**Background**
Drainage crews clear sludge from culverts, tanks and ponds by draining them first, or by sending people in. A regional builder of drain-cleaning equipment, which also runs a rental and repair fleet, needs an underwater tracked dredging robot that does this with the water left in. Crews already own a surface power station, and will repair the robot in their own yards.

**Goals**
- Clear a strip at least 400 mm wide in one pass.
- Deliver 40 m³/h of slurry through 100 m of level 3 inch hose, with 20 m of head at shut-off. Pass stones of 15 mm.
- Travel at 12 m/min. Raise the digging edge 200 mm clear of the floor.
- Let crews change the parts that wear on site with hand tools.
- Build cost under €35,000, without the surface station, at 30 robots a year.

**Constraints**
- Pass a 650 mm square opening with the digging end low. Length up to 2.5 m.
- Up to 500 kg, hoisted level from a single hook.
- Work under 5 m of water, in grit. Electrical parts to IP68.
- Withstand 2 kN from the discharge hose, along or across, 2 kN from the umbilical, and a 4 kN recovery pull from behind.
- Supply from the station: oil at 16 MPa and 70 l/min, 24 V at 15 A, water at 10 MPa and 10 l/min.
- Umbilical: two 29 mm oil hoses, a 14 mm drain hose, a 14 mm cable and a 12 mm water hose, with ISO 7241 A couplers in 3/4, 3/8 and 1/4 inch. The discharge coupler has a G3 thread.
- The maker cuts, forms, welds, machines, heat-treats and paints metal. It buys from foundries, forges, moulders, rubber converters, platers, electronics assemblers and hydraulics dealers.

The designer's answer:

**What the opening, the hose and the hook ask**

The 650 mm opening sets the width, and the hose sets the pump. At 40 m³/h a 76 mm bore runs at 2.45 m/s. 100 m of it then loses 0.02 × 100/0.076 × 2.45²/19.6 = 8 m of head. The mass budget is 360 kg, or 3.5 kN. The hoisting point is rated 8 kN, about twice that, for a jerk.

| Choice | Option | Verdict |
|---|---|---|
| Moving the slurry | Suction from the surface | The hose alone takes 8 m, and air pressure gives 10 at best |
| | Pump between the tracks | The casing is about 330 wide; the track frames stand 208 apart |
| | **Pump on the lifting head** | Short inlet, but a heavy nose |
| Driving the auger | Motor on the auger's end | 500 of hood plus 168 of motor is 668: too wide |
| | **Motor across the top, chain in the middle** | Stays within the hood's width |
| Discharge hose | Over the roof | Some 250 above the pivot, so 35° of lift drags its end about 150 |
| | **Aft at pivot height, under the floor** | The lift mostly bends it |

**Pushing slurry 100 m**

A 220 mm impeller at 1,900 rpm has a rim speed of 21.9 m/s. Half of u²/g is 24 m of head. With slurry of 1.2 t/m³ and 50 % efficiency, the shaft needs 1,200 × 9.81 × 0.0111 × 24 / 0.5 = 6.3 kW, or 32 N m. The 28 cm³ piston motor gives 60 N m and takes 53 l/min. Two 33205 tapered roller bearings carry the shaft, above a lip seal, an oil chamber and a silicon carbide face seal.

The grille's slots are 16 mm wide. The casing's tongue stands 24 to 26 from the impeller, so the pump passes stones of about 24. Thinner shims under the casing close the gap below the vanes as they wear.

**Turning the auger in the middle**

Two flights of opposite hand, 200 across, push sludge to a central throat. A 160 cm³ orbital motor drives them through 14 and 19 teeth and gives 300 N m at the auger. That is 3 kN at the flights' edge; what packed silt needs is still to be tested. The chain pulls 300/0.058 = 5.2 kN, an eleventh of the 57.8 kN that duplex 12B-2 chain breaks at.

The chain runs in a grease-filled welded case. The case is faced and bored on its own, fitted out on the bench, and slid into a slot in the hood. An 8 mm slide of the motor plate takes up chain wear.

**Lifting a heavy nose**

The head is estimated at 135 kg, plus 15 kg of slurry. If all of it sat at the auger, 596 from the pivot, it would need 880 N m with that arm level. Two 40/22 cylinders pull 877 mm² × 16 MPa = 14 kN each. Their lever is 99 mm with the head lowest and 152 with it highest, so they give at least 2.1 kN m rated. The 35° range uses 78 of their 80 mm stroke. Each 25 mm pivot pin sees about 15 kN, one cylinder's pull plus half the tracks' push, which is 18 MPa in its 34 mm bronze bush. Check valves on the cylinders hold the head. For work under it, oil isn't enough: two 20 mm steel pins from the tool box go through the lift brackets behind the raised arms, and are clipped there. The head sinks 2° on to them. 880 N m at 84 mm is 10.5 kN, or 17 MPa of shear in each.

When dredging, the head rides on two shoes and the scraper clears the floor by 2 mm.

**Crawling with two lines in tow**

Each track's 11-tooth sprocket moves the belt 792 mm a turn. At 19 rpm that is 15 m/min, for 6 l/min of oil in all. Belt grip in air is about 0.7 × 3.5 = 2.5 kN. If one track took it all, it would need 2.5 × 126 = 315 N m. Each 160 cm³ wheel motor gives 300 rated and 345 peak, and drives the sprocket directly, without a gearbox. At 410 kg one track would need 355; if weighing bears that out, the motors must be larger. Its own bearings carry the sprocket. Idlers and road wheels run on two 6204 bearings in oil.

Pump 53, auger 11 and tracks 6 add up to the station's 70 l/min. The auger reaches its full 100 rpm only with the pump throttled.

The discharge pipe is welded between two hangers. A 2 kN side pull on its end, 195 behind them, puts 10 MPa in the 88.9 × 8 pipe; S235 yields at 235. Rubber blocks grip the umbilical's lines, so that pull stays off the couplers. If it all comes through the oil hoses, 59 above the channel's floor, the 20 × 16 post behind them bends at 2,000 × 59/1,067 = 111 MPa, under half its yield.

**What thirty a year pays for**

The cost limit rules out a stainless body and dedicated castings for the frame. Painted mild steel, cut and bent from plate, needs no tooling, and a yard can weld it. Only the pump's spiral and impeller justify patterns. High-chromium iron would wear longer there; 42CrMo4 is drilled, tapped and turned soft, then hardened.

| Pieces | Material | Process, and what it asks of the shape |
|---|---|---|
| Body, track frames, hood, deck, chain case | S235 | Laser, brake and rolls; single-curved sheet |
| Lift brackets, rod lugs, lifting lug, arms, grille | S355 | Laser; lift pin holes finished in line after welding |
| Wheel hubs, discs, sprockets, flights | S355 | Laser, turning, pressing; hubs bored after welding |
| Scraper, shoes, wear plate, arms' wear strips | 450 HB steel | Laser; flat and bolted |
| Volute, impeller | 42CrMo4 | Sand casting; 1.5° draft |
| Pump housing, lantern | Ductile iron | Turned from bar |
| Pump and auger shafts, wheel collars, lift pins | 420 stainless | Turned; shafts and collars hardened and ground |
| Wheel axles; pivot bushes | 304 stainless; phosphor bronze | Turned; axle seats ground |
| Junction box | 304 stainless | Milled from one block, no seams |
| Gaskets, grip blocks | NBR | Cut from sheet |

Motors, cylinders, valve bank, belts, chain, bearings, seals, couplers, lamps and camera are catalogue parts.

**Oil, current and water**

A five-section valve bank sits under the roof's window. Seven bulkhead elbows on the front wall feed the head. The pump motor's two hoses cross, which gives the shorter one length to follow the lift. Pressure has a socket and return a nipple, so they cannot be swapped. Five coils, two lamps and the camera draw 6 + 1.5 + 0.5 = 8 A of the 15 available. The 10 l/min of water leave two 1 mm jets at 106 m/s, which takes at least 5.6 MPa; whether the lines' losses leave that much of the station's 10 is to be worked out. The body floods; each electrical part is sealed by itself.

**Building and servicing**

Weld and paint the frames. Fit box, valves and tail to the body, then build the track units and bolt each on with four M12 bolts and two dowels. Build pump and chain case on the bench, fit them to the head, and pin the head to the body. Connect hoses, bleed, and test under water. Grille, shoes, scraper and the arms' wear strips unbolt from the head. The pump comes off its deck by four bolts, once its hoses and discharge elbow are undone. A track motor is changed with its track unit off.

**Check against the brief**

| Target | Verdict |
|---|---|
| Strip 400 mm | To be tested: scraper 476 and slots 450 wide, but the flights reach only about 385. If sludge stays at the sides, they must reach further out, with flatter bearings |
| 40 m³/h at 100 m; 20 m head | To be tested; 24 m calculated |
| 15 mm stones | To be tested. The pump passes about 24. Flights 220 across would pass the scraper and the chain case's bolts by 14, a screw's end by 11 and the grille by 8, where stones may jam. So they are 220 − 2 × 10 = 200 across, on a pitch of 85 instead of 88, and end 4 further from the case. That leaves 18 at grille and bolts and 16 at the outer bearings, but carries about 22 % less. The grille's slots are 16 wide, not 24, to keep out what would still jam; if a stone does, the auger reverses |
| 12 m/min | Met: 15 |
| Edge raised 200 mm | Met: 254. The arms' heels rise only about 90 |
| Wear parts on site | Met: grille, shoes, scraper, wear plate and the arms' wear strips are bolted, and the auger halves pinned; one nut holds the impeller, and the belts come off over slackened idlers. Welded strips would need a grinder |
| 650 mm opening | Met: about 560 wide and 575 high, head in dredging position. Fully raised, the camera stands at about 740 |
| 2.5 m long | Met: about 2.22 |
| 500 kg, hung level | 360 budgeted; a full sum may come nearer 410. To be weighed, and tried on the hook: if it tilts, the eye must move. The lug's neck, 37 × 10 and 5.5 off the eye's line, sees 8,000/370 + 8,000 × 5.5/2,282 = 41 MPa |
| 5 m of water | To be tested: wheel seals face half a bar, with no pressure compensation |
| IP68 | Coils, lamps, camera and connector are bought to it; junction box and glands to be tested |
| Hose 2 kN | Pipe met; hangers under side pull to be tested |
| Umbilical 2 kN | Post met; rubber's grip and the tail's bolted foot to be tested |
| Lines and couplers | Met: hoses of 29, 29, 14 and 12, a 14 cable, ISO 7241 A couplers in 3/4, 3/8 and 1/4 inch, and a G3 thread |
| Recovery 4 kN | Tail rib met: 12 MPa across its hole, and even five times that at the hole's edge is 60 of S355's 355; the tail's foot and the rear wall to be tested |
| €35,000 | Not costed: quotes and shop hours must be summed before release |

The pump on the head costs stability. With the head raised, I estimate that the robot tips forward on a slope of 14° empty and 9° loaded. It must go down steeper ones head low or tail first. A tilt switch and one on the lift must enforce this: well short of 9° nose down, they block raising the head, and driving either way with it up, since backing up a ramp tips it too. Their places, wiring and trip angle are to be worked out. At full lift the slack discharge hose passes the right belt by an estimated 2 mm. That is too close to a moving belt: before release it must get a guide that holds it off, which isn't drawn yet. The tracks have no brake; closed valve ports hold them. Orbital motors leak inside, so on a ramp the robot creeps. Each track must get a spring-applied brake; the two motors end 8 mm apart, so its room is to be worked out.

Guarding against tipping and holding on a ramp are so far missed: the model below has neither the switches nor the brakes. No robot is released until both are made and tried on a ramp, until the discharge hose has its guide, and until the lock pins are tried under the head's weight, and the flights and slots with stones.

design.py (build123d, millimetres) builds the pieces and their assembly, and ends with product, the parts list, where each made piece names the folder of its shop programs. Its other words: bodies: what moves as one, the first standing still; joins: how the copies of a body hold; joints: a tree, each at 0 in the pose drawn; loops: pins that close a linkage; couples: gears, screws, belts and cables; cables: drawn only; order: each copy with the way it comes from, and how far; show: about six seconds of the product at work; digs: goes into the ground; yearly: how many are made in a year; spec: the ratings, loads, sizes and flows of such a product; drives: what moves each axis; tools: tool points with their payload. Part 1 of 5:

FILE: design.py
"""Underwater tracked dredging robot: auger head and slurry pump on a hydraulic crawler.

x points to the tail and is 0 at the roof's front edge; -y is the robot's left.
Pieces of the head are drawn about its pivot, those of the pump about the middle of its seat on the deck.
"""

from functools import cache
from math import acos, asin, atan2, cos, degrees, hypot, pi, radians, sin, sqrt, tan

from build123d import *


SIDES = (-1, 1)  # left, right
PITCH = {3: 0.5, 4: 0.7, 5: 0.8, 6: 1, 8: 1.25, 10: 1.5, 12: 1.75, 16: 2, 20: 2.5}
CLEAR = {3: 3.2, 4: 4.5, 6: 6.6, 8: 9, 10: 11, 12: 13.5, 20: 21, 26: 27, 30: 31}
FLATS = {6: 10, 8: 13, 10: 16, 12: 18, 16: 24, 20: 30, 26: 36, 30: 41}
HEX_HEAD = {6: 4, 8: 5.3, 10: 6.4, 12: 7.5}
NUT_HEIGHT = {6: 5.2, 8: 6.8, 10: 8.4, 12: 10.8, 16: 14.8}
LOCK_NUT_HEIGHT = {6: 7, 8: 9.2, 10: 11.4, 12: 14.4, 16: 19.6}
G34, G12, G12_PITCH, G14, G14_PITCH = 26.441, 20.955, 1.814, 13.157, 1.337  # ISO 228 G3/4, G1/2 and G1/4 ports
FINE, MAIN_PITCH = 1.5, 2  # of the M20 and M26 bulkheads and M16 glands; of the M30 bulkheads
BULKHEAD_NUT, SWIVEL_GRIP = 10, 12  # the lock nut's height, and the thread that a union nut takes beyond it
EDGE_BREAK = 0.3  # on the open plates that are too long to tumble: brushed on by hand before they are welded and painted
K5, N7, H7 = 0.01, -0.02, 0.02  # on the diameters of bearing journals, bearing seats and keyed hubs

# Belts and wheels
TRACK_Y, BELT_W, BELT_PITCH, BELT_LINKS, SPROCKET_TEETH = 175, 150, 72, 28, 11
BELT_IN, BELT_OUT, TREAD = 117, 140, 8
AXLE_Z, IDLER_X = BELT_OUT, -24
WHEELBASE = (BELT_LINKS - SPROCKET_TEETH) * BELT_PITCH / 2
SPROCKET_X = IDLER_X + WHEELBASE
ROLLER_X, ROLLER_R = 305, 85
ROLLER_Z = AXLE_Z - BELT_IN + ROLLER_R
DISC_T, SPROCKET_T = 15, 15
HUB_D, HUB_L, WHEEL_BEARING_Y, WHEEL_BEARING_W, WHEEL_SEAL_Y = 68, 112, 33, 14, 48
HUB_PLUG_Z = 22
DRIVE_HUB_D, DRIVE_HUB_Y, DRIVE_HUB_L, END_WASHER_T = 60, 150, 55, 5

# Track frames
FRAME_IN, FRAME_OUT, TRACK_PLATE_T, COVER_T = 104, 240, 12, 6
FRAME_X0, FRAME_X1, FRAME_Z0, FRAME_Z1 = -82, 452, 78, 205
COVER_STRIP = (12, 3, 112)
FRAME_GAP = FRAME_OUT - COVER_T - FRAME_IN - TRACK_PLATE_T
AXLE_L, AXLE_SLOT_X = FRAME_GAP - 1, IDLER_X + 36
COLLAR_D, COLLAR_L = 28, FRAME_GAP / 2 - WHEEL_BEARING_Y - WHEEL_BEARING_W
COLLAR_BORE, COLLAR_GLAND, COLLAR_CORD = 20.1, (23.1, 2.8), 2  # the O-ring's room: diameter and depth
AXLE_WASHER_T = 3
AXLE_TAP = (24, 29)  # thread and core hole
BLOCK, BLOCK_H, LUG_X, TENSION_BOLT = 20, 36, 30, 90
CROSS_X, CROSS_Z, CROSS, CROSS_FLANGE_T, CROSS_BOLT_X = (190, 385), 110, 50, 8, 42
DOWEL, DOWEL_L, DOWEL_HOLE = 10, 20, 10.2
KEEL_Y, KEEL_T = 95, 8

# Orbital motors: SAE A pilot and bolt circle, keyed 25 shaft
PILOT_A, BOLT_CIRCLE_A, MOTOR_FLANGE, MOTOR_SHAFT, KEY_W, KEYWAY_TO = 82.55, 106.4, 104, 25, 8, 15.8
MOTOR_BOLTS = [(BOLT_CIRCLE_A / 2 * cos(radians(a)), BOLT_CIRCLE_A / 2 * sin(radians(a))) for a in range(45, 360, 90)]
TRACK_PORTS, TRACK_PORT_X = (34, 72), 52

# Body
ROOF_Z, ROOF_L, ROOF_Y, SIDE_Y, CREASE_Z, FLOOR_Z = 515, 583, 168, 242, 380, 290
FRONT_X, REAR_X, REAR_CREASE_Z = -48, 660, 438
SHELL_T, WALL_T, REAR_T, FLOOR_T, RAIL_T, RIB_T = 5, 6, 10, 10, 8, 8
WINDOW_X0, WINDOW_X1, WINDOW_Y = 40, 520, 115
ROOF_HOLES = [(16 + k * (ROOF_L - 32) / 4, s * 143) for k in range(5) for s in SIDES]
COMB_X, COMB_TEETH, COMB_PITCH, COMB_W, COMB_Y = 223, 4, 30, 16, 88  # in the window's right edge, for tying cables
HOOK_X, HOOK_Y = (458, 504), -85  # in its left edge
EYE, EYE_R, EYE_HOLE, LUG_T = (55, 485), 24, 22, 10  # the lifting lug's, for a 2 t shackle
FRONT_LEAN = degrees(atan2(-FRONT_X, ROOF_Z - CREASE_Z))
REAR_LEAN = degrees(atan2(REAR_X - ROOF_L, ROOF_Z - REAR_CREASE_Z))
FRONT_PORTS = [(-111, 482), (-37, 482), (37, 482), (111, 482), (-74, 428), (0, 428), (74, 428)]  # y, z
FRONT_THREADS = (20, 26, 20, 26, 20, 20, 20)  # auger and pump in turn, lift, drain, lift
REAR_GLANDS = [(y, 380) for y in (-80, -120, -160)]
FLOOR_SLOT = (330, 45, 170, 70)  # x, y, length, width
VALVE_X, VALVE_Y, VALVE_Z, VALVE_H, VALVE_PITCH, VALVE_ROW = 295, 12, 345, 95, 68, 38
VALVE_BOLTS = [(sx * 198, sy * 42) for sx in SIDES for sy in SIDES]
TAIL_X0, TAIL_X1, TAIL_Y, TAIL_Z0, TAIL_Z1, TAIL_T, FLARE, FLARE_ANGLE = 850, 1082, 66, 428, 526, 8, 68, 33
TAIL_BEND, TAIL_FOOT_Z, TAIL_BOLTS = 12, 320, [(s * 28, z) for s in SIDES for z in (336, 388)]
TAIL_HOLES, TAIL_HOLE_Z = (983, 1060), 505
TOW_EYE, TOW_HOLE = (800, 392), 22
COUPLER_X, COUPLER_PLATE_T, LOW_LINE_Z, SOCKET_Y, WATER_Y = 764, 8, 456, -17, 24
MAIN_Y, MAIN_Z, DRAIN_PORT = 36, 474, (-88, 466)
REAR_PORTS, REAR_THREADS = [DRAIN_PORT, *((s * MAIN_Y, MAIN_Z) for s in SIDES)], (20, 30, 30)  # drain, pressure, return
LINK_D, LINK_WALL, LINK_BEND, LINK_Z, LINK_SEAT, CONE_MOUTH = 22, 2, 44, 408, 7.5, 24.3  # DIN 2353 22L: the tube goes so deep into each 24 degree cone
MAIN_HOSE, DRAIN_HOSE, DRAIN_Y, UMBILICAL_D, WATER_HOSE = 29, 14, -38, 14, 8
WATER_SUPPLY_HOSE = 12  # the umbilical's long water line: 1/4 inch, bore 6.3
GRIP_X, GRIP_T, GRIP_BLOCKS, GRIP_TOP, GRIP_BAR_T = 1020, 20, 3, 510, 10
GRIP_SQUEEZE, GRIP_HOLE, GRIP_SLIT = 4.5, 0.9, 0.5  # at the blocks' top and at their bottom; a hole's share of its line's diameter
GRIP_POST, GRIP_TAP = (20, 16), (18, 22)  # its section; thread and core hole
GRIP_POSTS = [s * (GRIP_BLOCKS * GRIP_T + GRIP_POST[0]) / 2 for s in SIDES]
LAMP_X, LAMP_Y, LAMP_Z, SHELF_Z, SHELF_T = 752, 192, 478, 414, 8
CLIP_AT = (480, 412)  # x, z on the left shoulder
PIPE_Y, PIPE_Z, PIPE_D, PIPE_WALL, PIPE_X0 = -34, 236, 88.9, 8, 520  # 3 inch pipe, thick against wear
SOCKET_X, SOCKET_L, SOCKET_D = 930, 165, 118
SOCKET_HEX, SOCKET_HEX_AT, SOCKET_HEX_L, SOCKET_HEX_BORE = 145, 55, 50, SOCKET_D + 0.4
HANGER_X, HANGER_T, HANGER_TOP, HANGER_GUSSETS = (530, 900), 12, 318, (542, 638)
HOSE_BORE, HOSE_D, CUFF_L, CLAMP_AT, CLAMP_W = 80, 100, 74, (24, 58), 22
TAIL_BORE, TAIL_ROOT, TAIL_CREST, TAIL_SEAT = 70, 81, 85, 24  # hose tails: each clamp lies in a seat behind a bead
G3, G3_PITCH = 87.884, 2.309  # ISO 228 G3
BOX_Y, BOX_Z, BOX_L, BOX_W, BOX_H, BOX_WALL, BOX_FLOOR, BOX_LEDGE = 125, 354, 140, 100, 60, 12, 12, 18
BOX_GLANDS, BOX_GLAND_Z, BOX_BOLTS, BOX_BRACKET_T = (-39, -13, 13, 39), 31, [(s * 56, 0) for s in SIDES], 10
BOX_WASHER_T = 1.6  # ISO 7089 washers bridge the bracket's wide holes
LID_T, GASKET_T, GASKET_SQUEEZE = 5, 2, 0.4
LID_SCREWS = [(x, s * (BOX_W / 2 - 6)) for s in SIDES for x in (6 - BOX_L / 2, 0, BOX_L / 2 - 6)]
BOX_ROOM, BOX_WELL, BOX_CORNER = (BOX_L - 2 * BOX_WALL, BOX_W - 2 * BOX_WALL), 90, 9
LID_TAP, BOARD_TAP, BOX_TAP = (11, 13), (8, 10), (12, 14.5)  # thread and core hole
BOARD_L, BOARD_W, BOARD_T, BOARD_CORNER = 112, 72, 1.6, 8
BOARD_SCREWS = [(sx * 50, sy * 30) for sx in SIDES for sy in SIDES]

# Lift
PIVOT, HEAD_TILT, LIFT_RANGE = (-210, 315), 9, (-15, 20)
LIFT_Y, FORK_GAP, FORK_T = 186, 36, 10
TOP_PIN, ROD_PIN = (-138, 472), (-390, -69)  # on the body, on the head
LOCK_PIN, LOCK_EAR_R, LOCK_NECK = (-229, 215), 24, (-170, 282)  # with the head fully up, a 20 pin goes through here behind each arm, and holds it without oil
PIVOT_D, PIN_D, PIN_PLAY, BOSS_D, BOSS_L, BUSH_D = 25, 20, 0.05, 50, 33, 32
BUSH_L, BUSH_PRESS, BUSH_PLAY = 34, 0.08, 0.12  # the bore closes by about half its play when the bush is pressed in
PIN_HEAD, PIN_END, PIN_WASHER_T = 12, 30, 6
BARREL_L, ROD_L = 300, 365

# Head
AUGER, HOOD_R, HOOD_Y, HOOD_T, CHEEK_T = (-557, -213), 135, 250, 4, 6
HOOD_TOP, HOOD_FRONT, HOOD_IN = AUGER[1] + HOOD_R, -675, HOOD_Y - CHEEK_T
HOOD_WRAP, HOOD_TAIL, LIP_T, LIP_FROM, LIP_W, LIP_BOLT_AT = 135, 52, 8, 19, 69, 36
LIP_BOLTS = (-200, -100, 0, 100, 200)
GRILLE_T, SLOTS, SLOT_PITCH, SLOT_W, SLOT_H, SLOT_ROWS = 4, 15, 31, 16, 84, (-163, -289)
GRILLE_BOLT_X, GRILLE_BOLTS, GRILLE_BEND, GRILLE_FOOT = -653, (-222, -85, 85, 222), 8, 40
GRILLE_PLAY = 1.5  # between its foot and the hood's sides: room for two bends' scatter and the paint
GRILLE_LUG_X, GRILLE_LUG_L, GRILLE_LUG_H, SHOE_BOLTS = -643, 45, 17, (-13, 13)
SHOE_X, SHOE_W, SHOE_RAMP, DREDGING = (-674, -612), 25, 12, -4.5  # at this lift the shoes stand flat on the floor, and the lip clears it by 2
ARM_Y, ARM_T, ARM_BOTTOM, ARM_KNEE, ARM_R = 202, 6, -303, (-125, -166), 36
ARM_SLOPE = degrees(atan2(-ARM_KNEE[1], -ARM_KNEE[0]) + asin(ARM_R / hypot(*ARM_KNEE)))
SKID_X, SKID_H, SKID_T, SKID_BOLTS = (-435, -88), 20, 10, (-410, -261, -112)
ROD_LUG_Y = (ARM_Y + FORK_T / 2, ARM_Y - FORK_GAP - FORK_T / 2)
DECK_Z, DECK_T, DECK_END, THROAT_Y, THROAT_Z, THROAT_END, THROAT_T = -215, 5, -28, 79, -299, -130, 4
DECK_WINDOWS = [(x, s * 140, length, 76) for x, length in ((-196, 40), (30, 124)) for s in SIDES] + [(112, 0, 64, 150), (-128, 140, 76, 76), (-82, -140, 80, 76)]  # x, y, length, width
AUGER_D, AUGER_SHAFT, AUGER_TUBE, AUGER_WALL, AUGER_L, AUGER_Y, AUGER_PIN = 200, 35, 60, 5, 136, 126, 48  # each half: its length, its middle, its pins from there
AUGER_SHAFT_L, SPROCKET_SEAT, STUB_Y, AUGER_KEY = 186, 45, (159, 258), (14, 9, 40, 17)  # key: width, height, length, floor
PLUG_L, PLUG_COLLAR, FLIGHT_PITCH, FLIGHT_T, FLIGHT_OUT = 35, 4, 85, 4, 2  # the flights' middle lies so far outward of their tube's, to let stones pass the chain case
FLIGHT_SWEEP = 178  # degrees of one segment
FLANGE_BOLTS = [(sx * 46, sy * 46) for sx in SIDES for sy in SIDES]  # UCF207
CHAIN_PITCH, CHAIN_TEETH, CHAIN_LINKS, CHAIN_CENTRES, CHAIN_SET = 19.05, (14, 19), 38, 204, 8  # ISO 606 12B-2; the take-up is good for 2.2 % of wear
CHAIN_ROLLER, CHAIN_ROW, CHAIN_INNER, CHAIN_W, CHAIN_H, TOOTH_W = 12.07, 9.73, 11.68, 42, 16, 10.8
MOTOR_Z = AUGER[1] + CHAIN_CENTRES
CASE_X0, CASE_X1, CASE_Y1, CASE_TOP, CASE_T, MOTOR_PLATE_T = -637, -477, 100, 58, 4, 8
PLATE_BOLTS, PLATE_W, PLATE_WASHER_T = [(s * 64, z) for s in SIDES for z in (-42, 47)], 158, 2  # about the motor's axis
CASE_WALL_T, CASE_WALL_TOP, CASE_WINDOW, CASE_END_T, CAP_SCREW_R, CAP_D, FILL_HOLE = 8, 62, 98, 6, 31, 80, 42
FACING, FACED_D = 2, 188  # what is milled off both walls once the case is welded, and how far round the right one's bore
CASE_FOOT_T, CASE_FOOT_END, CASE_FOOT_Y, CASE_SLOT, CASE_PAD = 6, -446, 126, (40, 40), (20, 16)  # the hood's slot: half its width, and degrees round its back
CASE_BOLTS = [(-622, 113), (-572, 113), (-458, -14), (-458, 88)]  # two into weld nuts, two into pads
CASE_PLUG, CASE_FILLER, DRAIN_BOSS = 14, (-619, 40), (22, 10)  # M14 x 1.5
JACK_LUG, JACK_AT, JACK_GAP, JACK_L = (36, 20, 12), 6, 2, 30  # the screw stands so far from the motor plate
THIN_CORD, THIN_GROOVE, THIN_DEPTH = 2, 2.8, 1.55  # the O-rings on the chain case's spigots
PLATE_RING_AT, BOLT_SEAL = 5, (12.7, 19, 1.5)  # the plate's O-ring lies so far outside the window
AUGER_PORTS = [(-22, 43), (22, 78)]  # across and along the motor
GUARD_Y, GUARD_T, GUARD_R, GUARD_BEND, CHAIN_WALL_R, CHAIN_WAY = 27, 3, 78, 63, 81, 68  # the case inside the hood, and half the opening in its foot
CARRIER_Y = GUARD_Y + CASE_WALL_T  # both walls' faces
CARRIER_BORE, CARRIER_D, CARRIER_T, CARRIER_BOLT_R, CARRIER_END = 128, 156, 5, 71, 52
DRIVE_BEARING, DRIVE_BEARING_Y, DRIVE_SEAL, DRIVE_SEAL_Y = (40, 68, 15), 24, (38, 55, 8), 42  # 6008
DRIVE_FLOAT = 1.5  # a wave washer lies beside each outer ring, which slides in its seat: the flange bearings locate the auger
JET_D, JET_Y, JET_DIP, JET_BEND, JET_LEG, FEED_Y, FEED_RISE = 14, 180, 34, 28, 50, 122, 25
JET_WALL, JET_THREAD, FEED_STUB = 3, 14, (6, 10, 18)
JET_CLIPS, JET_CLIP_T = (-146, 24), 6
CAMERA_X, CAMERA_Y, CAMERA_Z, CAMERA_SCREW, STAND_T, STAND_BOLT_X = -565, 180, 32, 22, 5, -606
STAND_BOLTS = [(STAND_BOLT_X, CAMERA_Y + s * 28) for s in SIDES]
HOOD_BOLTS = [(GRILLE_BOLT_X, y) for y in GRILLE_BOLTS] + STAND_BOLTS

# Pump, from the deck up
PUMP_X, WEAR_T, EYE_D, IMPELLER_D, VANES = -190, 10, 100, 220, 4
SPIRAL = ((6, 142), (-7, 155))  # centre and inner radius of its half turns, clockwise; the tongue is further from the impeller than the grille's slots are wide
VOLUTE_WALL, VOLUTE_MID, VOLUTE_TOP, VOLUTE_SEAT, DRAFT = 10, 58, 108, 118, 1.5
VOLUTE_ROOF = VOLUTE_TOP - VOLUTE_WALL
ROOF_PAD_R, ROOF_PAD_T = 76, 4  # it keeps the housing bolts' blind holes away from the slurry
ROOF_PAD_Z = VOLUTE_ROOF - ROOF_PAD_T
VOLUTE_BOLTS, VOLUTE_LUG_Z, SPOT_FACE = [(138, 100), (-52, 154), (-156, -100), (108, -136)], 50, 24
SHIM_BORE, SHIM_D, SHIM_T, VOLUTE_GASKET_T = 12, 25, 3, 4  # ISO 8738 washers; the gasket is thick enough to follow the plate between its bolts
VOLUTE_FOOT = WEAR_T + SHIM_T
OUTLET, OUTLET_BEND, OUTLET_BORE, OUTLET_CORNER = (-127, 118), 56, 68, 30  # it leaves along the spiral's tangent, and turns up here
OUTLET_FLANGE, OUTLET_FLANGE_T, OUTLET_RING_R, OUTLET_BOLTS = (49, 14), 14, 40.5, [(0, s * 60) for s in SIDES]  # radius of its middle and of its ears
TONGUE_R, ELBOW_R, ELBOW_FLANGE_T, ELBOW_TURN = 6, 76, 10, 6  # the elbow points so far inward, past the right pivot pin
SPIGOT_D, SPIGOT_LEAD, HOUSING_BOLT_R = 90, 1.5, 66
HOUSING_BOLTS = [(HOUSING_BOLT_R * cos(radians(a)), HOUSING_BOLT_R * sin(radians(a))) for a in range(0, 360, 60)]
VANE_Z, SHROUD_Z, SHROUD_T, IMPELLER_HUB = WEAR_T + 1, 55, 10, (35, 75)
HOUSING_Z0, HOUSING_FLANGE, HOUSING_TOP, LANTERN_TOP, LANTERN_SCREW_Z = 100, 132, 224, 284, 264
LANTERN_SCREWS = [(36 * cos(radians(a)), 36 * sin(radians(a))) for a in range(45, 360, 90)]
CORD, GROOVE_W, GROOVE_DEPTH, LANTERN_RING_R, MOTOR_RING_R = 3, 4, 2.4, 44.5, 56.5
OIL_PLUG_Z, OIL_PLUG_ANGLE, OIL_WAYS = (125, 139, 258), -30, (7, 4)  # seal chamber, drain, filler; the first two's bores
PUMP_BEARING, PUMP_COLLAR, BEARING_SHIM, END_PLAY = (25, 52, 22), (163.75, 196.25), 0.5, 0.05  # 33205, one on each side of the collar
PUMP_BEARING_Z = (PUMP_COLLAR[0] - PUMP_BEARING[2], PUMP_COLLAR[1])
PUMP_SEAL_Z, PUMP_RING_Z, SLEEVE_Z, SLEEVE_L, SHAFT_TOP = 129, 112, 221, 52, 248
SEAL_TRACK_D, SEAL_TRACK_END = 24.96, 140  # the lower bearing slides over both seals' seats without scoring them
HOUSING_WAIST = (36, 148, 196)  # radius, from, to
HOUSING_TAP, LANTERN_TAP = (14, 17), (18, 22)  # thread and core hole
PILOT_B, BOLT_SPAN_B = 101.6, 146  # SAE B, two bolts
MOTOR_KNEE, MOTOR_BEND, MOTOR_SEAM, MOTOR_PORT_Z, MOTOR_END, MOTOR_BLEND = 50, 25, 44, 80, 116, 9
RING_R, RING_D, RING_Y, TAB_T = 55, 10, -172, 6


# ---------------------------------------------------------------- sketch and feature helpers

def polar(r, angle, about=(0, 0)):
    return about[0] + r * cos(radians(angle)), about[1] + r * sin(radians(angle))


def joined(runs):
    """A face bounded by arcs (start, middle, end) and the straight lines between them."""
    edges = []
    for (a, mid, b), following in zip(runs, runs[1:] + runs[:1]):
        if (a - b).length > 1e-6:
            edges.append(Edge.make_three_point_arc(a, mid, b))
        if (b - following[0]).length > 1e-6:
            edges.append(Edge.make_line(b, following[0]))
    face = Face(Wire(edges))
    return face if face.normal_at().Z > 0 else -face


def outline(*corners):
    """A polygon of corners (x, y), or (x, y, radius) where it is rounded."""
    points, runs = [Vector(*c[:2]) for c in corners], []
    for k, (corner, p) in enumerate(zip(corners, points)):
        r = corner[2] if len(corner) > 2 else 0
        back, ahead = (points[k - 1] - p).normalized(), (points[(k + 1) % len(points)] - p).normalized()
        half = acos(back.dot(ahead)) / 2
        runs.append((p + back * r / tan(half), p + (back + ahead).normalized() * (r / sin(half) - r), p + ahead * r / tan(half)) if r else (p, p, p))
    return joined(runs)


def around(*circles):
    """The outline of a band laid anticlockwise round circles (x, y, r); a negative r is a hollow, 0 a corner."""
    normals = [atan2(b[1] - a[1], b[0] - a[0]) - acos((a[2] - b[2]) / hypot(b[0] - a[0], b[1] - a[1])) for a, b in zip(circles, circles[1:] + circles[:1])]
    runs = []
    for k, (x, y, r) in enumerate(circles):
        sweep = (normals[k] - normals[k - 1]) % (2 * pi) - 2 * pi * (r < 0)
        runs.append(tuple(Vector(*polar(r, degrees(normals[k - 1] + f * sweep), (x, y))) for f in (0, 0.5, 1)))
    return joined(runs)


def half_section(*corners):
    """A profile of (radius, z), to be revolved about z."""
    return Plane.XZ * outline(*corners)


def folded(plane, t, r, *stations):
    """Sheet bent along a line of stations (x, y, from, to) in the plane; it lies left of the line, and reaches from..to square to it."""
    points = [Vector(*s[:2]) for s in stations]
    ways = [(b - a).normalized() for a, b in zip(points, points[1:])]
    turns = [0, *(atan2(a.cross(b).Z, a.dot(b)) for a, b in zip(ways, ways[1:])), 0]
    radii = [r + t * (turn > 0) for turn in turns]
    setback = [radius * tan(abs(turn) / 2) for radius, turn in zip(radii, turns)]
    lifted = lambda p, z: Vector(p.X, p.Y, z)
    solids = []
    for k, way in enumerate(ways):
        left = Vector(-way.Y, way.X)
        a, b = points[k] + way * setback[k], points[k + 1] - way * setback[k + 1]
        (a0, a1), (b0, b1) = stations[k][2:], stations[k + 1][2:]
        solids.append(Solid.extrude(Face(Wire.make_polygon([lifted(a, a0), lifted(b, b0), lifted(b, b1), lifted(a, a1)])), left * t))
        if abs(turns[k + 1]) > 1e-6:
            sense = 1 if turns[k + 1] > 0 else -1
            edge = Face(Wire.make_polygon([lifted(b, b0), lifted(b + left * t, b0), lifted(b + left * t, b1), lifted(b, b1)]))
            solids.append(Solid.revolve(edge, degrees(abs(turns[k + 1])), Axis(b + left * sense * radii[k + 1], (0, 0, sense))))
    return plane * solids[0].fuse(*solids[1:]).clean()


def break_edges(plate, t, size, seam=lambda point: False, holes=False):
    """Chamfers the cut rims on both faces of a plate t thick, and its round holes if they stay open. Along a seam, each straight and each bend is broken by itself."""
    if not size:
        return
    normals = {}
    for face in plate.faces():
        for edge in face.edges():
            normals.setdefault(edge, []).append(face.normal_at(edge @ 0.5))
    rims = [edge for edge, n in normals.items() if abs(n[0].dot(n[-1])) < 0.1 and (holes or not edge.is_closed) and abs(edge.length - t) > 1e-4]
    chamfer([edge for edge in rims if not seam(edge @ 0.5)], size)
    wedge = outline((size, 0), (0, size), (-size, 0), (0, -size))
    for edge in rims:
        if seam(edge @ 0.5):
            run, section = edge.length - 2 * size, Plane(edge @ 0.5, normals[edge][0], edge % 0.5) * wedge
            if edge.geom_type == GeomType.LINE:
                extrude(section, run / 2, both=True, mode=Mode.SUBTRACT)
            else:
                bend, angle = Axis(edge.arc_center, edge.normal()), degrees(run / edge.radius)
                revolve(section.rotate(bend, -angle / 2), bend, angle, mode=Mode.SUBTRACT)


def blind_tap(d, depth, drilled, pitch=None):
    """The room of a blind tapped hole, down from z = 0: thread, core drill and its 140 degree point."""
    core = (d - (pitch or PITCH[d])) / 2
    return Solid.revolve(half_section((0, 0), (d / 2, 0), (d / 2, -depth), (core, -depth), (core, -drilled), (0, -drilled - core * tan(radians(20)))), 360, Axis.Z)


def rod(d, start, way, length):
    return Solid.make_cylinder(d / 2, length, Plane(start, z_dir=way))


def hexagon(flats, start, way, length):
    """A spanner hexagon with chamfered corners."""
    r, c = flats / sqrt(3), flats * 0.06
    prism = Solid.extrude(outline(*(polar(r, a) for a in range(0, 360, 60))), Vector(0, 0, length))
    turned = Solid.revolve(half_section((0, 0), (flats / 2 - 0.2, 0), (r + 0.2, c), (r + 0.2, length - c), (flats / 2 - 0.2, length), (0, length)), 360, Axis.Z)
    return Plane(start, z_dir=way) * (prism & turned)


def at(x, y, z, way=(0, 0, 1), across=None):
    """A place whose z points along way."""
    return Plane((x, y, z), across or ((0, 0, 1) if abs(way[2]) < 1e-6 else (0, 1, 0) if way[0] else (1, 0, 0)), way).location


def side(s, x, y, z):
    """A place on the left or right whose z points outward and whose x points up."""
    return at(x, s * y, z, (0, s, 0))


X, Y, Z = Vector(1, 0, 0), Vector(0, 1, 0), Vector(0, 0, 1)
FLIP = Rot(180, 0, 0)


def front_wall_at(y, z, depth=0):
    """A place on the sloping front wall: z points out, x down the slope."""
    a = radians(FRONT_LEAN)
    return at(-(ROOF_Z - z) * tan(a), y, z, (-cos(a), 0, sin(a)), (-sin(a), 0, -cos(a))) * Pos(0, 0, -depth)


def rear_wall_at(y, z, depth=0):
    a = radians(REAR_LEAN)
    return at(ROOF_L + (ROOF_Z - z) * tan(a), y, z, (cos(a), 0, sin(a)), (sin(a), 0, -cos(a))) * Pos(0, 0, -depth)


def inside_shell(z):
    """Half the width of a wall that fits into the shell at this height."""
    slope = (SIDE_Y - ROOF_Y) / (ROOF_Z - CREASE_Z)
    return min(SIDE_Y - SHELL_T, SIDE_Y - (z - CREASE_Z) * slope - SHELL_T * hypot(1, slope))


# ---------------------------------------------------------------- standard parts

@cache
def make_bolt(d, length):
    """ISO 4017."""
    with BuildPart() as bolt:
        revolve(half_section((0, 0), (d / 2, 0), (d / 2, 0.6 - length), (d / 2 - 0.6, -length), (0, -length)), Axis.Z)
        add(hexagon(FLATS[d], (0, 0, 0), Z, HEX_HEAD[d]))
    return bolt.part


@cache
def make_cap_screw(d, length):
    """ISO 4762."""
    head = {3: 5.5, 4: 7, 6: 10, 8: 13, 10: 16}[d] / 2
    with BuildPart() as screw:
        revolve(half_section((0, d), (head - d / 10, d), (head, 0.9 * d), (head, 0), (d / 2, 0), (d / 2, 0.4 - length), (d / 2 - 0.4, -length), (0, -length)), Axis.Z)
        with BuildSketch(Plane.XY.offset(d)):
            RegularPolygon(0.4 * d, 6, major_radius=False)
        extrude(amount=-0.55 * d, mode=Mode.SUBTRACT)
    return screw.part


@cache
def make_set_screw(d, length):
    """ISO 4026."""
    with BuildPart() as screw:
        revolve(half_section((0, 0), (d / 2, 0), (d / 2, 0.6 - length), (d / 2 - 0.6, -length), (0, -length)), Axis.Z)
        with BuildSketch():
            RegularPolygon(d / 4, 6, major_radius=False)
        extrude(amount=-d / 2, mode=Mode.SUBTRACT)
    return screw.part


@cache
def make_nut(d, height=None, locking=False):
    """ISO 4032, ISO 4035 if a height is given, ISO 7040 if locking."""
    with BuildPart() as nut:
        add(hexagon(FLATS[d], (0, 0, 0), Z, height or NUT_HEIGHT[d]))
        if locking:
            revolve(half_section((0, NUT_HEIGHT[d]), (0.47 * FLATS[d], NUT_HEIGHT[d]), (0.4 * FLATS[d], LOCK_NUT_HEIGHT[d]), (0, LOCK_NUT_HEIGHT[d])), Axis.Z)
        Hole(d / 2)
    return nut.part


@cache
def make_ring(bore, outside, width):
    """A bearing ring, washer or seal, standing on z = 0."""
    with BuildPart() as ring:
        with BuildSketch():
            Circle(outside / 2)
            Circle(bore / 2, mode=Mode.SUBTRACT)
        extrude(amount=width)
    return ring.part


def make_bearing(bore, outside, width):
    """Inner and outer ring."""
    race = bore + 0.32 * (outside - bore)
    return make_ring(bore, race, width), make_ring(race + 0.2, outside, width)


def make_ball_bearing(bore, outside, width):
    pitch, ball, room = (bore + outside) / 4, 0.14 * (outside - bore), 0.18 * (outside - bore)
    with BuildPart() as inner:
        add(make_ring(bore, 2 * pitch - room, width))
        with Locations((0, 0, width / 2)):
            Torus(pitch, ball)
    with BuildPart() as outer:
        add(make_ring(2 * pitch + room, outside, width))
        with Locations((0, 0, width / 2)):
            Torus(pitch, ball + 0.02, mode=Mode.SUBTRACT)
    return inner.part, outer.part


def make_o_ring(r, cord=CORD):
    with BuildPart() as ring:
        Torus(r, cord / 2)
    return ring.part


def make_dowel():
    """ISO 2338."""
    r = DOWEL / 2
    with BuildPart() as dowel:
        revolve(half_section((0, 0), (r - 1, 0), (r, 1), (r, DOWEL_L - 1), (r - 1, DOWEL_L), (0, DOWEL_L)), Axis.Z)
    return dowel.part


@cache
def make_key(width, height, length):
    """DIN 6885 A, lying along z with its back on x = 0."""
    with BuildPart() as key:
        with BuildSketch(Plane.YZ):
            SlotOverall(length, width, rotation=90)
        extrude(amount=height)
    return key.part


def make_gland():
    with BuildPart() as gland:
        revolve(half_section((0, -8), (8, -8), (8, 0), (7.6, 0), (7.6, 5.5), (10.6, 5.5), (10.6, 19), (7.6, 25), (0, 25)), Axis.Z)
        add(hexagon(19, (0, 0, 0), Z, 3.5))
        Hole(5.1)
    return gland.part


@cache
def make_hose_end(thread, stud, flats, rise, turn, reach, ferrule, twin=False):
    """A stud fitting with its crimped hose end, which leaves at height rise, turned from z toward x; a twin has a second one toward y."""
    with BuildPart() as fitting:
        add(rod(thread, (0, 0, 0), -Z, stud))
        add(hexagon(flats, (0, 0, 0), Z, 0.35 * flats))
        add(rod(0.6 * flats, (0, 0, 0), Z, rise))
        if turn == 90:
            add(hexagon(0.95 * flats, (0, 0, rise - 0.55 * flats), Z, 1.05 * flats))
        elif turn:
            with Locations((0, 0, rise)):
                Sphere(0.34 * flats)
        for outlet in (0, 90) if twin else (0,):
            way = Vector(*polar(sin(radians(turn)), outlet), cos(radians(turn)))
            add(rod(0.55 * flats, Z * rise, way, reach - 1))
            add(hexagon(0.85 * flats, Z * rise + way * 0.32 * reach, way, 0.2 * reach))
            add(rod(ferrule, Z * rise + way * 0.56 * reach, way, 0.44 * reach))
    return fitting.part


# thread, stud, hexagon, rise, turn, reach, ferrule
BULKHEAD = (20, 34, 30, 36, 60, 92, 26)
PUMP_BULKHEAD = (26, 34, 36, 36, 60, 92, 30)
WATER_BULKHEAD = (20, 34, 27, 10, 0, 40, 14)
PORT_ELBOW = (G12, 12, 32, 50, 90, 62, 28)
PUMP_ELBOW = (G12, 12, 32, 62, 90, 78, 30)
PORT_STUB = (G12, 12, 27, 10, 0, 45, 22)
CYLINDER_ELBOW = (G14, 9, 24, 26, 90, 58, 20)
FRONT_FITTINGS = [PUMP_BULKHEAD if d == PUMP_BULKHEAD[0] else BULKHEAD for d in FRONT_THREADS]
# thread, hexagon, rise, turn, reach, ferrule
SWIVEL_END = (20, 24, 0, 0, 40, 22)
PUMP_SWIVEL_END = (26, 32, 0, 0, 44, 30)
SWIVEL_ELBOW = (20, 24, 20, 90, 48, 20)
# thread, stud, hexagon, rise, turn, reach
TAIL_ELBOW = (30, 40, 41, 30, 45, 62)
DRAIN_ELBOW = (20, 38, 30, 24, 45, 44)
REAR_FITTINGS = (DRAIN_ELBOW, TAIL_ELBOW, TAIL_ELBOW)


def hose_mouth(place, fitting, outlet=0):
    """Where the hose leaves a fitting, and its heading."""
    rise, turn, reach = fitting[3:6]
    return place * Pos(0, 0, rise) * Rot(0, 0, outlet) * Rot(0, turn, 0) * Pos(0, 0, reach)


def swivel_mouth(place, fitting):
    return hose_mouth(place, (0, *fitting))


@cache
def make_swivel_end(thread, flats, rise, turn, reach, ferrule):
    """A crimped hose end whose union nut goes on a bulkhead's stud; z = 0 on the stud's tip. Its sealing cone is left out"""
    way = Vector(sin(radians(turn)), 0, cos(radians(turn)))
    with BuildPart() as end:
        add(hexagon(flats, (0, 0, -SWIVEL_GRIP), Z, SWIVEL_GRIP + 6))
        add(rod(thread, (0, 0, 0), -Z, SWIVEL_GRIP), mode=Mode.SUBTRACT)
        if turn:
            add(rod(0.55 * flats, (0, 0, 0), Z, rise))
            with Locations((0, 0, rise)):
                Sphere(0.34 * flats)
        add([rod(0.55 * flats, Z * rise, way, reach - 1), rod(ferrule, Z * rise + way * 0.3 * reach, way, 0.7 * reach)])
    return end.part


def tube_seat():
    """DIN 3861 W for a 22L tube, down from a stud's tip at z = 0: the cone for the cutting ring, and the shoulder that the tube stops on."""
    r, mouth = LINK_D / 2 + 0.05, CONE_MOUTH / 2
    return Solid.revolve(half_section((0, 0), (mouth, 0), (r, (r - mouth) / tan(radians(12))), (r, -LINK_SEAT), (0, -LINK_SEAT)), 360, Axis.Z)


@cache
def make_tail_elbow(thread, stud, flats, rise, turn, reach, for_tube=False):
    """A bulkhead elbow with the same thread at both ends."""
    way = Vector(sin(radians(turn)), 0, cos(radians(turn)))
    with BuildPart() as elbow:
        add([rod(thread, (0, 0, 0), -Z, stud), hexagon(flats, (0, 0, 0), Z, 0.3 * flats), rod(thread, (0, 0, 0), Z, rise)])
        with Locations((0, 0, rise)):
            Sphere(0.56 * thread)
        add([rod(thread, Z * rise, way, reach), hexagon(0.88 * flats, Z * rise + way * (reach - SWIVEL_GRIP - 16), way, 12)])
        if for_tube:
            add(Pos(0, 0, -stud) * FLIP * tube_seat(), mode=Mode.SUBTRACT)
    return elbow.part


INLET_STUD = (16, 10, 14)  # in the port, hexagon, for the union nut


def make_inlet_stud():
    """G3/4 to 22L; z = 0 on the port's face."""
    port, body, nose = INLET_STUD
    with BuildPart() as coupling:
        add([rod(G34, (0, 0, 0), -Z, port), hexagon(32, (0, 0, 0), Z, body), rod(TAIL_ELBOW[0], (0, 0, body), Z, nose)])
        add(Pos(0, 0, body + nose) * tube_seat(), mode=Mode.SUBTRACT)
    return coupling.part


def make_union_nut():
    """22L, with its cutting ring; z = 0 on the stud's tip."""
    with BuildPart() as nut:
        add(hexagon(36, (0, 0, -SWIVEL_GRIP), Z, SWIVEL_GRIP + 9))
        add([rod(TAIL_ELBOW[0], (0, 0, 0), -Z, SWIVEL_GRIP), rod(LINK_D, (0, 0, 0), Z, 9)], mode=Mode.SUBTRACT)
    return nut.part


# thread, hexagon, sleeve, socket's length, plug's length with its hose end, ferrule
MAIN_COUPLER = (30, 38, 46, 72, 88, 34)
SMALL_COUPLER = (20, 27, 28, 36, 42, 18)
DRAIN_COUPLER = (20, 27, 32, 46, 36, 18)


def make_coupler_socket(thread, flats, sleeve, length, *_):
    """ISO 7241 A: the robot's half, with the release sleeve. It screws on a stud whose tip is z = 0."""
    r = sleeve / 2
    with BuildPart() as socket:
        add(hexagon(flats, (0, 0, -SWIVEL_GRIP), Z, SWIVEL_GRIP + 0.2 * length))
        revolve(half_section((0, 0), (r - 5, 0), (r - 5, 0.45 * length), (r, 0.45 * length), (r, 0.6 * length), (r - 1, 0.7 * length), (r, 0.8 * length), (r, length, 1), (0, length)), Axis.Z)
        add([rod(thread, (0, 0, 0), -Z, SWIVEL_GRIP), rod(0.6 * sleeve, (0, 0, length), -Z, 0.35 * length)], mode=Mode.SUBTRACT)
    return socket.part


def make_coupler_plug(thread, flats, sleeve, length, plug, ferrule):
    """The umbilical's half, pushed home, with its crimped hose end."""
    with BuildPart() as half:
        add(rod(0.6 * sleeve, (0, 0, 0.65 * length), Z, 0.35 * length + 0.2 * plug))
        add(hexagon(0.8 * flats, (0, 0, length + 0.1 * plug), Z, 0.25 * plug))
        add([rod(ferrule - 8, (0, 0, length), Z, 0.5 * plug), rod(ferrule, (0, 0, length + 0.42 * plug), Z, 0.58 * plug)])
    return half.part


def make_coupler_nipple(thread, flats, sleeve, length, *_):
    """ISO 7241 A: the robot's half on return and drain, so that no line fits another's coupler. It screws on a stud whose tip is z = 0."""
    with BuildPart() as nipple:
        add([hexagon(flats, (0, 0, -SWIVEL_GRIP), Z, SWIVEL_GRIP + 0.2 * length), rod(0.6 * sleeve, (0, 0, 0), Z, 0.65 * length)])
        add(rod(thread, (0, 0, 0), -Z, SWIVEL_GRIP), mode=Mode.SUBTRACT)
    return nipple.part


def make_hose_socket(thread, flats, sleeve, length, plug, ferrule):
    """The umbilical's half for a nipple, pushed home, with its release sleeve and crimped hose end."""
    r = sleeve / 2
    with BuildPart() as socket:
        revolve(half_section((0, 0.65 * length), (0.6 * r, 0.65 * length), (0.6 * r, 0.3 * length), (r, 0.3 * length, 1), (r, 0.5 * length), (r - 1, 0.6 * length), (r, 0.7 * length), (r, 0.85 * length),
                             (r - 5, 0.85 * length), (r - 5, length + 0.1 * plug), (0, length + 0.1 * plug)), Axis.Z)
        add(hexagon(flats, (0, 0, length + 0.1 * plug), Z, 0.25 * plug))
        add([rod(ferrule - 8, (0, 0, length), Z, 0.5 * plug), rod(ferrule, (0, 0, length + 0.42 * plug), Z, 0.58 * plug)])
    return socket.part


def coupler_mouth(place, coupler):
    return place * Pos(0, 0, coupler[3] + coupler[4])


SHEATH_L, SHEATH_RIBS, SHEATH_GRIP = 112, 8, 14


def make_hose_guard():
    """A ribbed bend restrictor, pushed over a ferrule that ends at z = 0."""
    r, step = MAIN_COUPLER[5] / 2, SHEATH_L / SHEATH_RIBS
    ribs = [corner for k in range(SHEATH_RIBS) for corner in ((r + 3.5, k * step), (r + 3.5, (k + 0.5) * step), (r + 0.5, (k + 0.6) * step), (r + 0.5, (k + 0.9) * step))]
    with BuildPart() as guard:
        revolve(half_section((r - 0.3, -SHEATH_GRIP), (r + 3.5, -SHEATH_GRIP), *ribs[1:], (MAIN_HOSE / 2, ribs[-1][1]), (MAIN_HOSE / 2, 0), (r - 0.3, 0)), Axis.Z)
    return guard.part


SOCKET_NECK, SOCKET_BACK, PLUG_END = 34, 44, 80


def make_umbilical_socket():
    """Moulded on to the robot's leads, so that it may stand in water; its neck goes aft through a plate whose front is z = 0."""
    with BuildPart() as socket:
        revolve(half_section((0, -SOCKET_BACK), (9, -SOCKET_BACK), (13, -22), (13, 0), (10, 0), (10, SOCKET_NECK), (0, SOCKET_NECK)), Axis.Z)
        add(hexagon(27, (0, 0, 0), -Z, 8))
    return socket.part


def make_umbilical_plug():
    """Moulded on to the umbilical's cable; its locking sleeve screws on the socket's neck."""
    start = SOCKET_NECK - SWIVEL_GRIP
    with BuildPart() as plug:
        revolve(half_section((10, start), (16, start, 2), (16, start + 28, 2), (11, start + 28), (8.5, PLUG_END), (0, PLUG_END), (0, SOCKET_NECK), (10, SOCKET_NECK)), Axis.Z)
    return plug.part


# ---------------------------------------------------------------- tracks

def along_belt(links):
    """A place on the belt's inner face, so many links on from the sprocket's top; z points out."""
    straight, wrap = (BELT_LINKS - SPROCKET_TEETH) / 2, SPROCKET_TEETH / 2
    turns, k = divmod(links, BELT_LINKS / 2)
    run = max(k - wrap, 0) / straight * WHEELBASE
    place = Pos(WHEELBASE / 2, 0, 0) * Rot(0, 180 * min(k / wrap, 1), 0) * Pos(run, 0, BELT_IN)
    return Rot(0, 180 * turns, 0) * place


def make_belt():
    """Rubber track 150 x 72 x 28, with sprocket windows, two rows of guide lugs and staggered tread."""
    lug = Plane.XZ * outline((-24, -4), (24, -4), (9, -26, 5), (-9, -26, 5))
    groove = Plane.XZ * outline((-10, BELT_OUT - BELT_IN - TREAD), (10, BELT_OUT - BELT_IN - TREAD), (16, 26), (-16, 26))
    root = Plane.XZ * outline((-24, 3), (24, 3), (24, -4), (-24, -4))
    with BuildPart() as belt:
        with BuildSketch(Plane.XZ):
            SlotCenterToCenter(WHEELBASE, 2 * BELT_OUT)
            SlotCenterToCenter(WHEELBASE, 2 * BELT_IN, mode=Mode.SUBTRACT)
        extrude(amount=BELT_W / 2, both=True)
        guide = Solid.extrude(lug.fuse(root).clean().face(), Y * 32)
        add([along_belt(k + 0.5) * Pos(0, y, 0) * guide for k in range(BELT_LINKS) for y in (-44, 12)])
        add([along_belt(k) * Solid.make_box(40, 18, 32, Plane((-20, -9, -5))) for k in range(BELT_LINKS)], mode=Mode.SUBTRACT)
        add([along_belt(k + 0.5 + s / 4) * Pos(0, s * 12, 0) * Solid.extrude(groove, Y * s * BELT_W / 2) for k in range(BELT_LINKS - 1) for s in SIDES]
            + [along_belt(BELT_LINKS - 0.5 + s / 4) * Pos(0, s * 12, 0) * Solid.extrude(groove, Y * s * BELT_W / 2) for s in SIDES], mode=Mode.SUBTRACT)
    return belt.part


def axle_slot():
    return outline((FRAME_X0 - 1, AXLE_Z - 7), (AXLE_SLOT_X, AXLE_Z - 7, 6), (AXLE_SLOT_X, AXLE_Z + 7, 6), (FRAME_X0 - 1, AXLE_Z + 7))


def make_track_plate(edge_break=EDGE_BREAK):
    """The frame's inner wall, which carries the motor."""
    end = SPROCKET_X + 66
    with BuildPart() as plate:
        with BuildSketch(Plane.XZ):
            add(outline((FRAME_X0, FRAME_Z0 + 12, 10), (FRAME_X0 + 60, FRAME_Z0), (end, FRAME_Z0, 20), (end, FRAME_Z1, 20), (FRAME_X0, FRAME_Z1, 10)))
            add(axle_slot(), mode=Mode.SUBTRACT)
            with Locations((ROLLER_X, ROLLER_Z), *((SPROCKET_X + a, AXLE_Z + b) for a, b in MOTOR_BOLTS)):
                Circle(CLEAR[12] / 2, mode=Mode.SUBTRACT)
            with Locations((SPROCKET_X, AXLE_Z)):
                Circle(PILOT_A / 2 + 0.2, mode=Mode.SUBTRACT)
            with Locations(*((x + s * CROSS_BOLT_X, CROSS_Z) for x in CROSS_X for s in SIDES)):
                Circle(12 / 2, mode=Mode.SUBTRACT)  # M12
            with Locations(*((x, CROSS_Z) for x in CROSS_X)):
                Circle(DOWEL_HOLE / 2, mode=Mode.SUBTRACT)
        extrude(amount=TRACK_PLATE_T / 2, both=True)
        break_edges(plate, TRACK_PLATE_T, edge_break)
    return plate.part


def make_left_track_cover(edge_break=EDGE_BREAK):
    """The frame's top and outer wall, about the middle of the belt."""
    inner, outer = TRACK_Y - FRAME_IN - TRACK_PLATE_T, TRACK_Y - FRAME_OUT
    with BuildPart() as cover:
        add(folded(Plane.YZ, COVER_T, 8, (inner, FRAME_Z1, FRAME_X0, FRAME_X1), (outer, FRAME_Z1, FRAME_X0, FRAME_X1), (outer, FRAME_Z0, FRAME_X0, FRAME_X1)))
        with BuildSketch(Plane.XZ.offset(-outer)):
            add(axle_slot())
            add(outline((FRAME_X0, FRAME_Z0 + 12), (FRAME_X0, FRAME_Z0), (FRAME_X0 + 60, FRAME_Z0)))
            with Locations((ROLLER_X, ROLLER_Z)):
                Circle(CLEAR[12] / 2)
        extrude(amount=-COVER_T, mode=Mode.SUBTRACT)
        with BuildSketch(Plane.XY.offset(FRAME_Z1)):
            add(outline((FRAME_X0 - 1, -14), (IDLER_X + 135, -14, 6), (IDLER_X + 135, 14, 6), (FRAME_X0 - 1, 14)))
        extrude(amount=-COVER_T, mode=Mode.SUBTRACT)
        break_edges(cover, COVER_T, edge_break)
    return cover.part


def make_right_track_cover(edge_break=EDGE_BREAK):
    with BuildPart() as cover:
        add(mirror(make_left_track_cover(edge_break), Plane.XZ, mode=Mode.PRIVATE))
    return cover.part


def make_cover_strip():
    """It stiffens the free rear edge of a track cover."""
    with BuildPart() as strip:
        Box(*COVER_STRIP, align=(Align.MAX, Align.CENTER, Align.MIN))
    return strip.part


HUB_PLUG = at(HUB_D / 2, 0, HUB_PLUG_Z, (1, 0, 0))

def make_wheel_hub():
    """Seats for two 6204 bearings and their seals; it takes 55 ml of gear oil, and the air above that lets the oil swell when warm."""
    r, h, seat = HUB_D / 2, HUB_L / 2, (47 + N7) / 2
    half = [(20.5, WHEEL_BEARING_Y), (seat, WHEEL_BEARING_Y), (seat, h - 1), (seat + 1, h), (r - 1, h), (r, h - 1)]
    with BuildPart() as hub:
        revolve(half_section(*half, *((a, -b) for a, b in reversed(half))), Axis.Z)
        add(HUB_PLUG * rod(8, (0, 0, 0), -Z, HUB_D / 2), mode=Mode.SUBTRACT)  # M8 x 1
    return hub.part


def wheel_disc(r, holes):
    with BuildPart() as disc:
        with BuildSketch():
            Circle(r)
            Circle(HUB_D / 2 + 0.2, mode=Mode.SUBTRACT)
            with PolarLocations((r + HUB_D / 2) / 2, 6):
                Circle(holes / 2, mode=Mode.SUBTRACT)
        extrude(amount=DISC_T / 2, both=True)
    return disc.part


def make_idler_disc():
    return wheel_disc(BELT_IN, 46)


def make_roller_disc():
    return wheel_disc(ROLLER_R, 20)


def make_wheel_axle():
    h, seat = AXLE_L / 2, (20 + K5) / 2
    half = [(12.5, WHEEL_BEARING_Y), (seat, WHEEL_BEARING_Y), (seat, h - 1), (9, h), (0, h)]
    with BuildPart() as axle:
        revolve(half_section(*half, *((a, -b) for a, b in reversed(half))), Axis.Z)
        add([at(0, 0, s * h, (0, 0, s)) * blind_tap(12, *AXLE_TAP) for s in SIDES], mode=Mode.SUBTRACT)
    return axle.part


def make_axle_collar():
    """The axle bolt clamps frame, collar and inner ring against the axle's shoulder. The lip seal runs on it, and an O-ring seals it to the axle."""
    i, r, h, c, (gland, depth) = COLLAR_BORE / 2, COLLAR_D / 2, COLLAR_L / 2, 0.3, COLLAR_GLAND
    with BuildPart() as collar:
        revolve(half_section((gland / 2 + c, -h), (r - c, -h), (r, c - h), (r, h - c), (r - c, h), (i + c, h), (i, h - c), (i, depth - h), (gland / 2, depth - h), (gland / 2, c - h)), Axis.Z)
    return collar.part


def square_bar(hole, way):
    with BuildPart() as bar:
        Box(BLOCK_H, BLOCK, BLOCK)
        add(rod(hole, way * -BLOCK, way, 2 * BLOCK), mode=Mode.SUBTRACT)
    return bar.part


def make_tension_block():
    """Clamped under the idler's axle bolt; the tension screw bears on its side."""
    return square_bar(CLEAR[12], Z)


def make_tension_lug():
    return square_bar(10, Y)  # M10


def make_sprocket():
    step = 360 / SPROCKET_TEETH
    tooth = outline((BELT_IN - 4, -16), (BELT_IN + 14, -8, 4), (BELT_IN + 14, 8, 4), (BELT_IN - 4, 16))
    with BuildPart() as sprocket:
        with BuildSketch():
            Circle(BELT_IN)
            add([Rot(0, 0, k * step) * tooth for k in range(SPROCKET_TEETH)])
            Circle(DRIVE_HUB_D / 2 + 0.2, mode=Mode.SUBTRACT)
        extrude(amount=SPROCKET_T / 2, both=True)
    return sprocket.part


def keyed_sleeve(d, length):
    """A hub for a 25 shaft, with a DIN 6885 keyway."""
    r, bore = d / 2, (MOTOR_SHAFT + H7) / 2
    with BuildPart() as sleeve:
        revolve(half_section((bore + 0.5, 0), (r - 1, 0), (r, 1), (r, length - 1), (r - 1, length), (bore + 0.5, length), (bore, length - 0.5), (bore, 0.5)), Axis.Z)
        Box(KEYWAY_TO, KEY_W, length, align=(Align.MIN, Align.CENTER, Align.MIN), mode=Mode.SUBTRACT)
    return sleeve.part


def make_sprocket_hub():
    return keyed_sleeve(DRIVE_HUB_D, DRIVE_HUB_L)


def make_end_washer():
    return make_ring(CLEAR[8], 40, END_WASHER_T)


def orbital_flange(nose):
    """Mounting face on z = 0, the body behind it."""
    with BuildPart() as flange:
        with BuildSketch():
            RectangleRounded(MOTOR_FLANGE, MOTOR_FLANGE, 14)
            with Locations(*MOTOR_BOLTS):
                Circle(12 / 2, mode=Mode.SUBTRACT)  # M12
        extrude(amount=-16)
        add(rod(PILOT_A, (0, 0, 0), Z, nose))
    return flange.part


def shaft_room():
    return rod(30.1, (0, 0, -14), Z, 54).fuse(rod(36.1, (0, 0, -22.05), Z, 8.1))


def make_track_motor():
    """Orbital wheel motor; its two ports face y."""
    with BuildPart() as motor:
        add(orbital_flange(34))
        revolve(half_section((0, -16), (44, -16), (44, -22), (48, -22), (48, -100, 4), (0, -100)), Axis.Z)
        with Locations((0, TRACK_PORT_X - 10, -53)):
            Box(40, 20, 70)
        add([rod(G12, (0, TRACK_PORT_X, -z), -Y, 14) for z in TRACK_PORTS], mode=Mode.SUBTRACT)
        add(shaft_room(), mode=Mode.SUBTRACT)
    return motor.part


def motor_shaft(shoulder, end, tapped=True):
    """A motor's output, with its key."""
    with BuildPart() as shaft:
        revolve(half_section((0, -22), (18, -22), (18, -14), (15, -14), (15, shoulder), (MOTOR_SHAFT / 2, shoulder), (MOTOR_SHAFT / 2, end - 1), (MOTOR_SHAFT / 2 - 1, end), (0, end)), Axis.Z)
        add(Pos(8.5, 0, (shoulder + end) / 2) * make_key(KEY_W, 7, end - shoulder - 4))
        if tapped:
            add(rod(8, (0, 0, end), -Z, 20), mode=Mode.SUBTRACT)
    return shaft.part


TRACK_SHAFT_END = DRIVE_HUB_Y + DRIVE_HUB_L - 1 - FRAME_IN


def make_track_motor_shaft():
    return motor_shaft(DRIVE_HUB_Y - FRAME_IN, TRACK_SHAFT_END)


# ---------------------------------------------------------------- body

CROSS_L = 2 * (FRAME_IN - CROSS_FLANGE_T)
DECK_OF_BODY = FLOOR_Z + FLOOR_T


def make_crossmember():
    with BuildPart() as tube:
        with BuildSketch(Plane.XZ):
            RectangleRounded(CROSS, CROSS, 6)
            RectangleRounded(CROSS - 8, CROSS - 8, 2, mode=Mode.SUBTRACT)
        extrude(amount=CROSS_L / 2, both=True)
    return tube.part


def make_cross_flange():
    with BuildPart() as flange:
        with BuildSketch(Plane.XZ):
            RectangleRounded(2 * CROSS_BOLT_X + 38, 62, 8)
            with GridLocations(2 * CROSS_BOLT_X, 0, 2, 1):
                Circle(CLEAR[12] / 2, mode=Mode.SUBTRACT)
            Circle(DOWEL / 2, mode=Mode.SUBTRACT)
            with Locations((0, -15)):
                Circle(4.5, mode=Mode.SUBTRACT)  # vent
        extrude(amount=CROSS_FLANGE_T / 2, both=True)
    return flange.part


def make_keel_plate(edge_break=EDGE_BREAK):
    low, (front, rear) = CROSS_Z + CROSS / 2, CROSS_X
    with BuildPart() as keel:
        with BuildSketch(Plane.XZ):
            add(outline((front - 30, low), (rear + 30, low), (rear + 100, FLOOR_Z), (front - 120, FLOOR_Z)))
            with Locations(((front + rear) / 2, (low + FLOOR_Z) / 2)):
                SlotOverall(190, 70, mode=Mode.SUBTRACT)
        extrude(amount=KEEL_T / 2, both=True)
        break_edges(keel, KEEL_T, edge_break)
    return keel.part


def make_floor(edge_break=EDGE_BREAK):
    x0, x1, y = FRONT_X + WALL_T, REAR_X - REAR_T, SIDE_Y - SHELL_T
    with BuildPart() as floor:
        with BuildSketch():
            add(outline((x0, -y), (x1, -y), (x1, y), (x0, y)))
            with Locations(FLOOR_SLOT[:2]):
                SlotOverall(*FLOOR_SLOT[2:], mode=Mode.SUBTRACT)
            with Locations(*((x, s * 190) for x in (0, 480) for s in SIDES)):
                Circle(12, mode=Mode.SUBTRACT)  # drains
        extrude(amount=FLOOR_T)
        break_edges(floor, FLOOR_T, edge_break)
    return floor.part


CLIP = at(CLIP_AT[0], (CLIP_AT[1] - CREASE_Z) * (SIDE_Y - ROOF_Y) / (ROOF_Z - CREASE_Z) - SIDE_Y, CLIP_AT[1], (0, CREASE_Z - ROOF_Z, SIDE_Y - ROOF_Y), (1, 0, 0))
CLIP_EYE = (24, 14)  # beside and above its screw


def make_cable_clip():
    """DIN 3016 P-clip."""
    with BuildPart() as clip:
        with BuildSketch(Plane.YZ):
            with Locations(CLIP_EYE):
                Circle(CLIP_EYE[1])
            add(outline((-8, 0), (CLIP_EYE[0], 0), (CLIP_EYE[0], 3), (-8, 3)))
            with Locations(CLIP_EYE):
                Circle(CLIP_EYE[1] - 2, mode=Mode.SUBTRACT)
        extrude(amount=10, both=True)
        add(rod(CLEAR[6], (0, 0, 0), Z, 3), mode=Mode.SUBTRACT)
    return clip.part


TIE_R, TIE_T, TIE_W = 8.5, 1.4, 5


def make_cable_tie(tail):
    """Drawn tight round the camera's two cables, which run along z; its tail points along x."""
    with BuildPart() as tie:
        with BuildSketch():
            Circle(TIE_R + TIE_T)
            add(outline((0, TIE_R), (tail, TIE_R), (tail, TIE_R + TIE_T), (0, TIE_R + TIE_T)))
            add(outline((-3, TIE_R), (4, TIE_R), (4, TIE_R + 5), (-3, TIE_R + 5)))
            Circle(TIE_R, mode=Mode.SUBTRACT)
        extrude(amount=TIE_W / 2, both=True)
    return tie.part


def make_shell(edge_break=EDGE_BREAK):
    shoulder = SIDE_Y - (SIDE_Y - ROOF_Y) * (REAR_CREASE_Z - CREASE_Z) / (ROOF_Z - CREASE_Z)
    front = FRONT_X * (ROOF_Z - REAR_CREASE_Z) / (ROOF_Z - CREASE_Z)
    half = [(SIDE_Y, FLOOR_Z, FRONT_X, REAR_X), (SIDE_Y, CREASE_Z, FRONT_X, REAR_X), (shoulder, REAR_CREASE_Z, front, REAR_X), (ROOF_Y, ROOF_Z, -2, ROOF_L + 4)]
    with BuildPart() as shell:
        add(folded(Plane.YZ, SHELL_T, 6, *half, *((-y, *rest) for y, *rest in reversed(half))))
        with BuildSketch(Plane.XY.offset(ROOF_Z)):
            add(outline((WINDOW_X0, -WINDOW_Y, 22), (HOOK_X[0], -WINDOW_Y, 6), (HOOK_X[1] - 14, HOOK_Y, 6), (HOOK_X[1], HOOK_Y, 4), (HOOK_X[1], -WINDOW_Y - 4, 6), (WINDOW_X1, -WINDOW_Y - 4, 6),
                        (WINDOW_X1, WINDOW_Y, 22), (WINDOW_X0, WINDOW_Y, 10)))
            with Locations((COMB_X, WINDOW_Y)):
                with GridLocations(COMB_PITCH, 0, COMB_TEETH, 1):
                    RectangleRounded(COMB_W, 2 * (WINDOW_Y - COMB_Y), 6, mode=Mode.SUBTRACT)
            with Locations(*ROOF_HOLES):
                Circle(6 / 2)  # M6, for a transport cover
        extrude(amount=-SHELL_T, mode=Mode.SUBTRACT)
        add(CLIP * rod(CLEAR[6], (0, 0, 0), -Z, SHELL_T), mode=Mode.SUBTRACT)
        break_edges(shell, SHELL_T, edge_break, seam=lambda point: not 0 < point.X < ROOF_L, holes=True)
    return shell.part


def wall_station(x, z, higher=0):
    return x, z, -inside_shell(z + higher), inside_shell(z + higher)


WALL_TOP = ROOF_Z - SHELL_T - 0.3
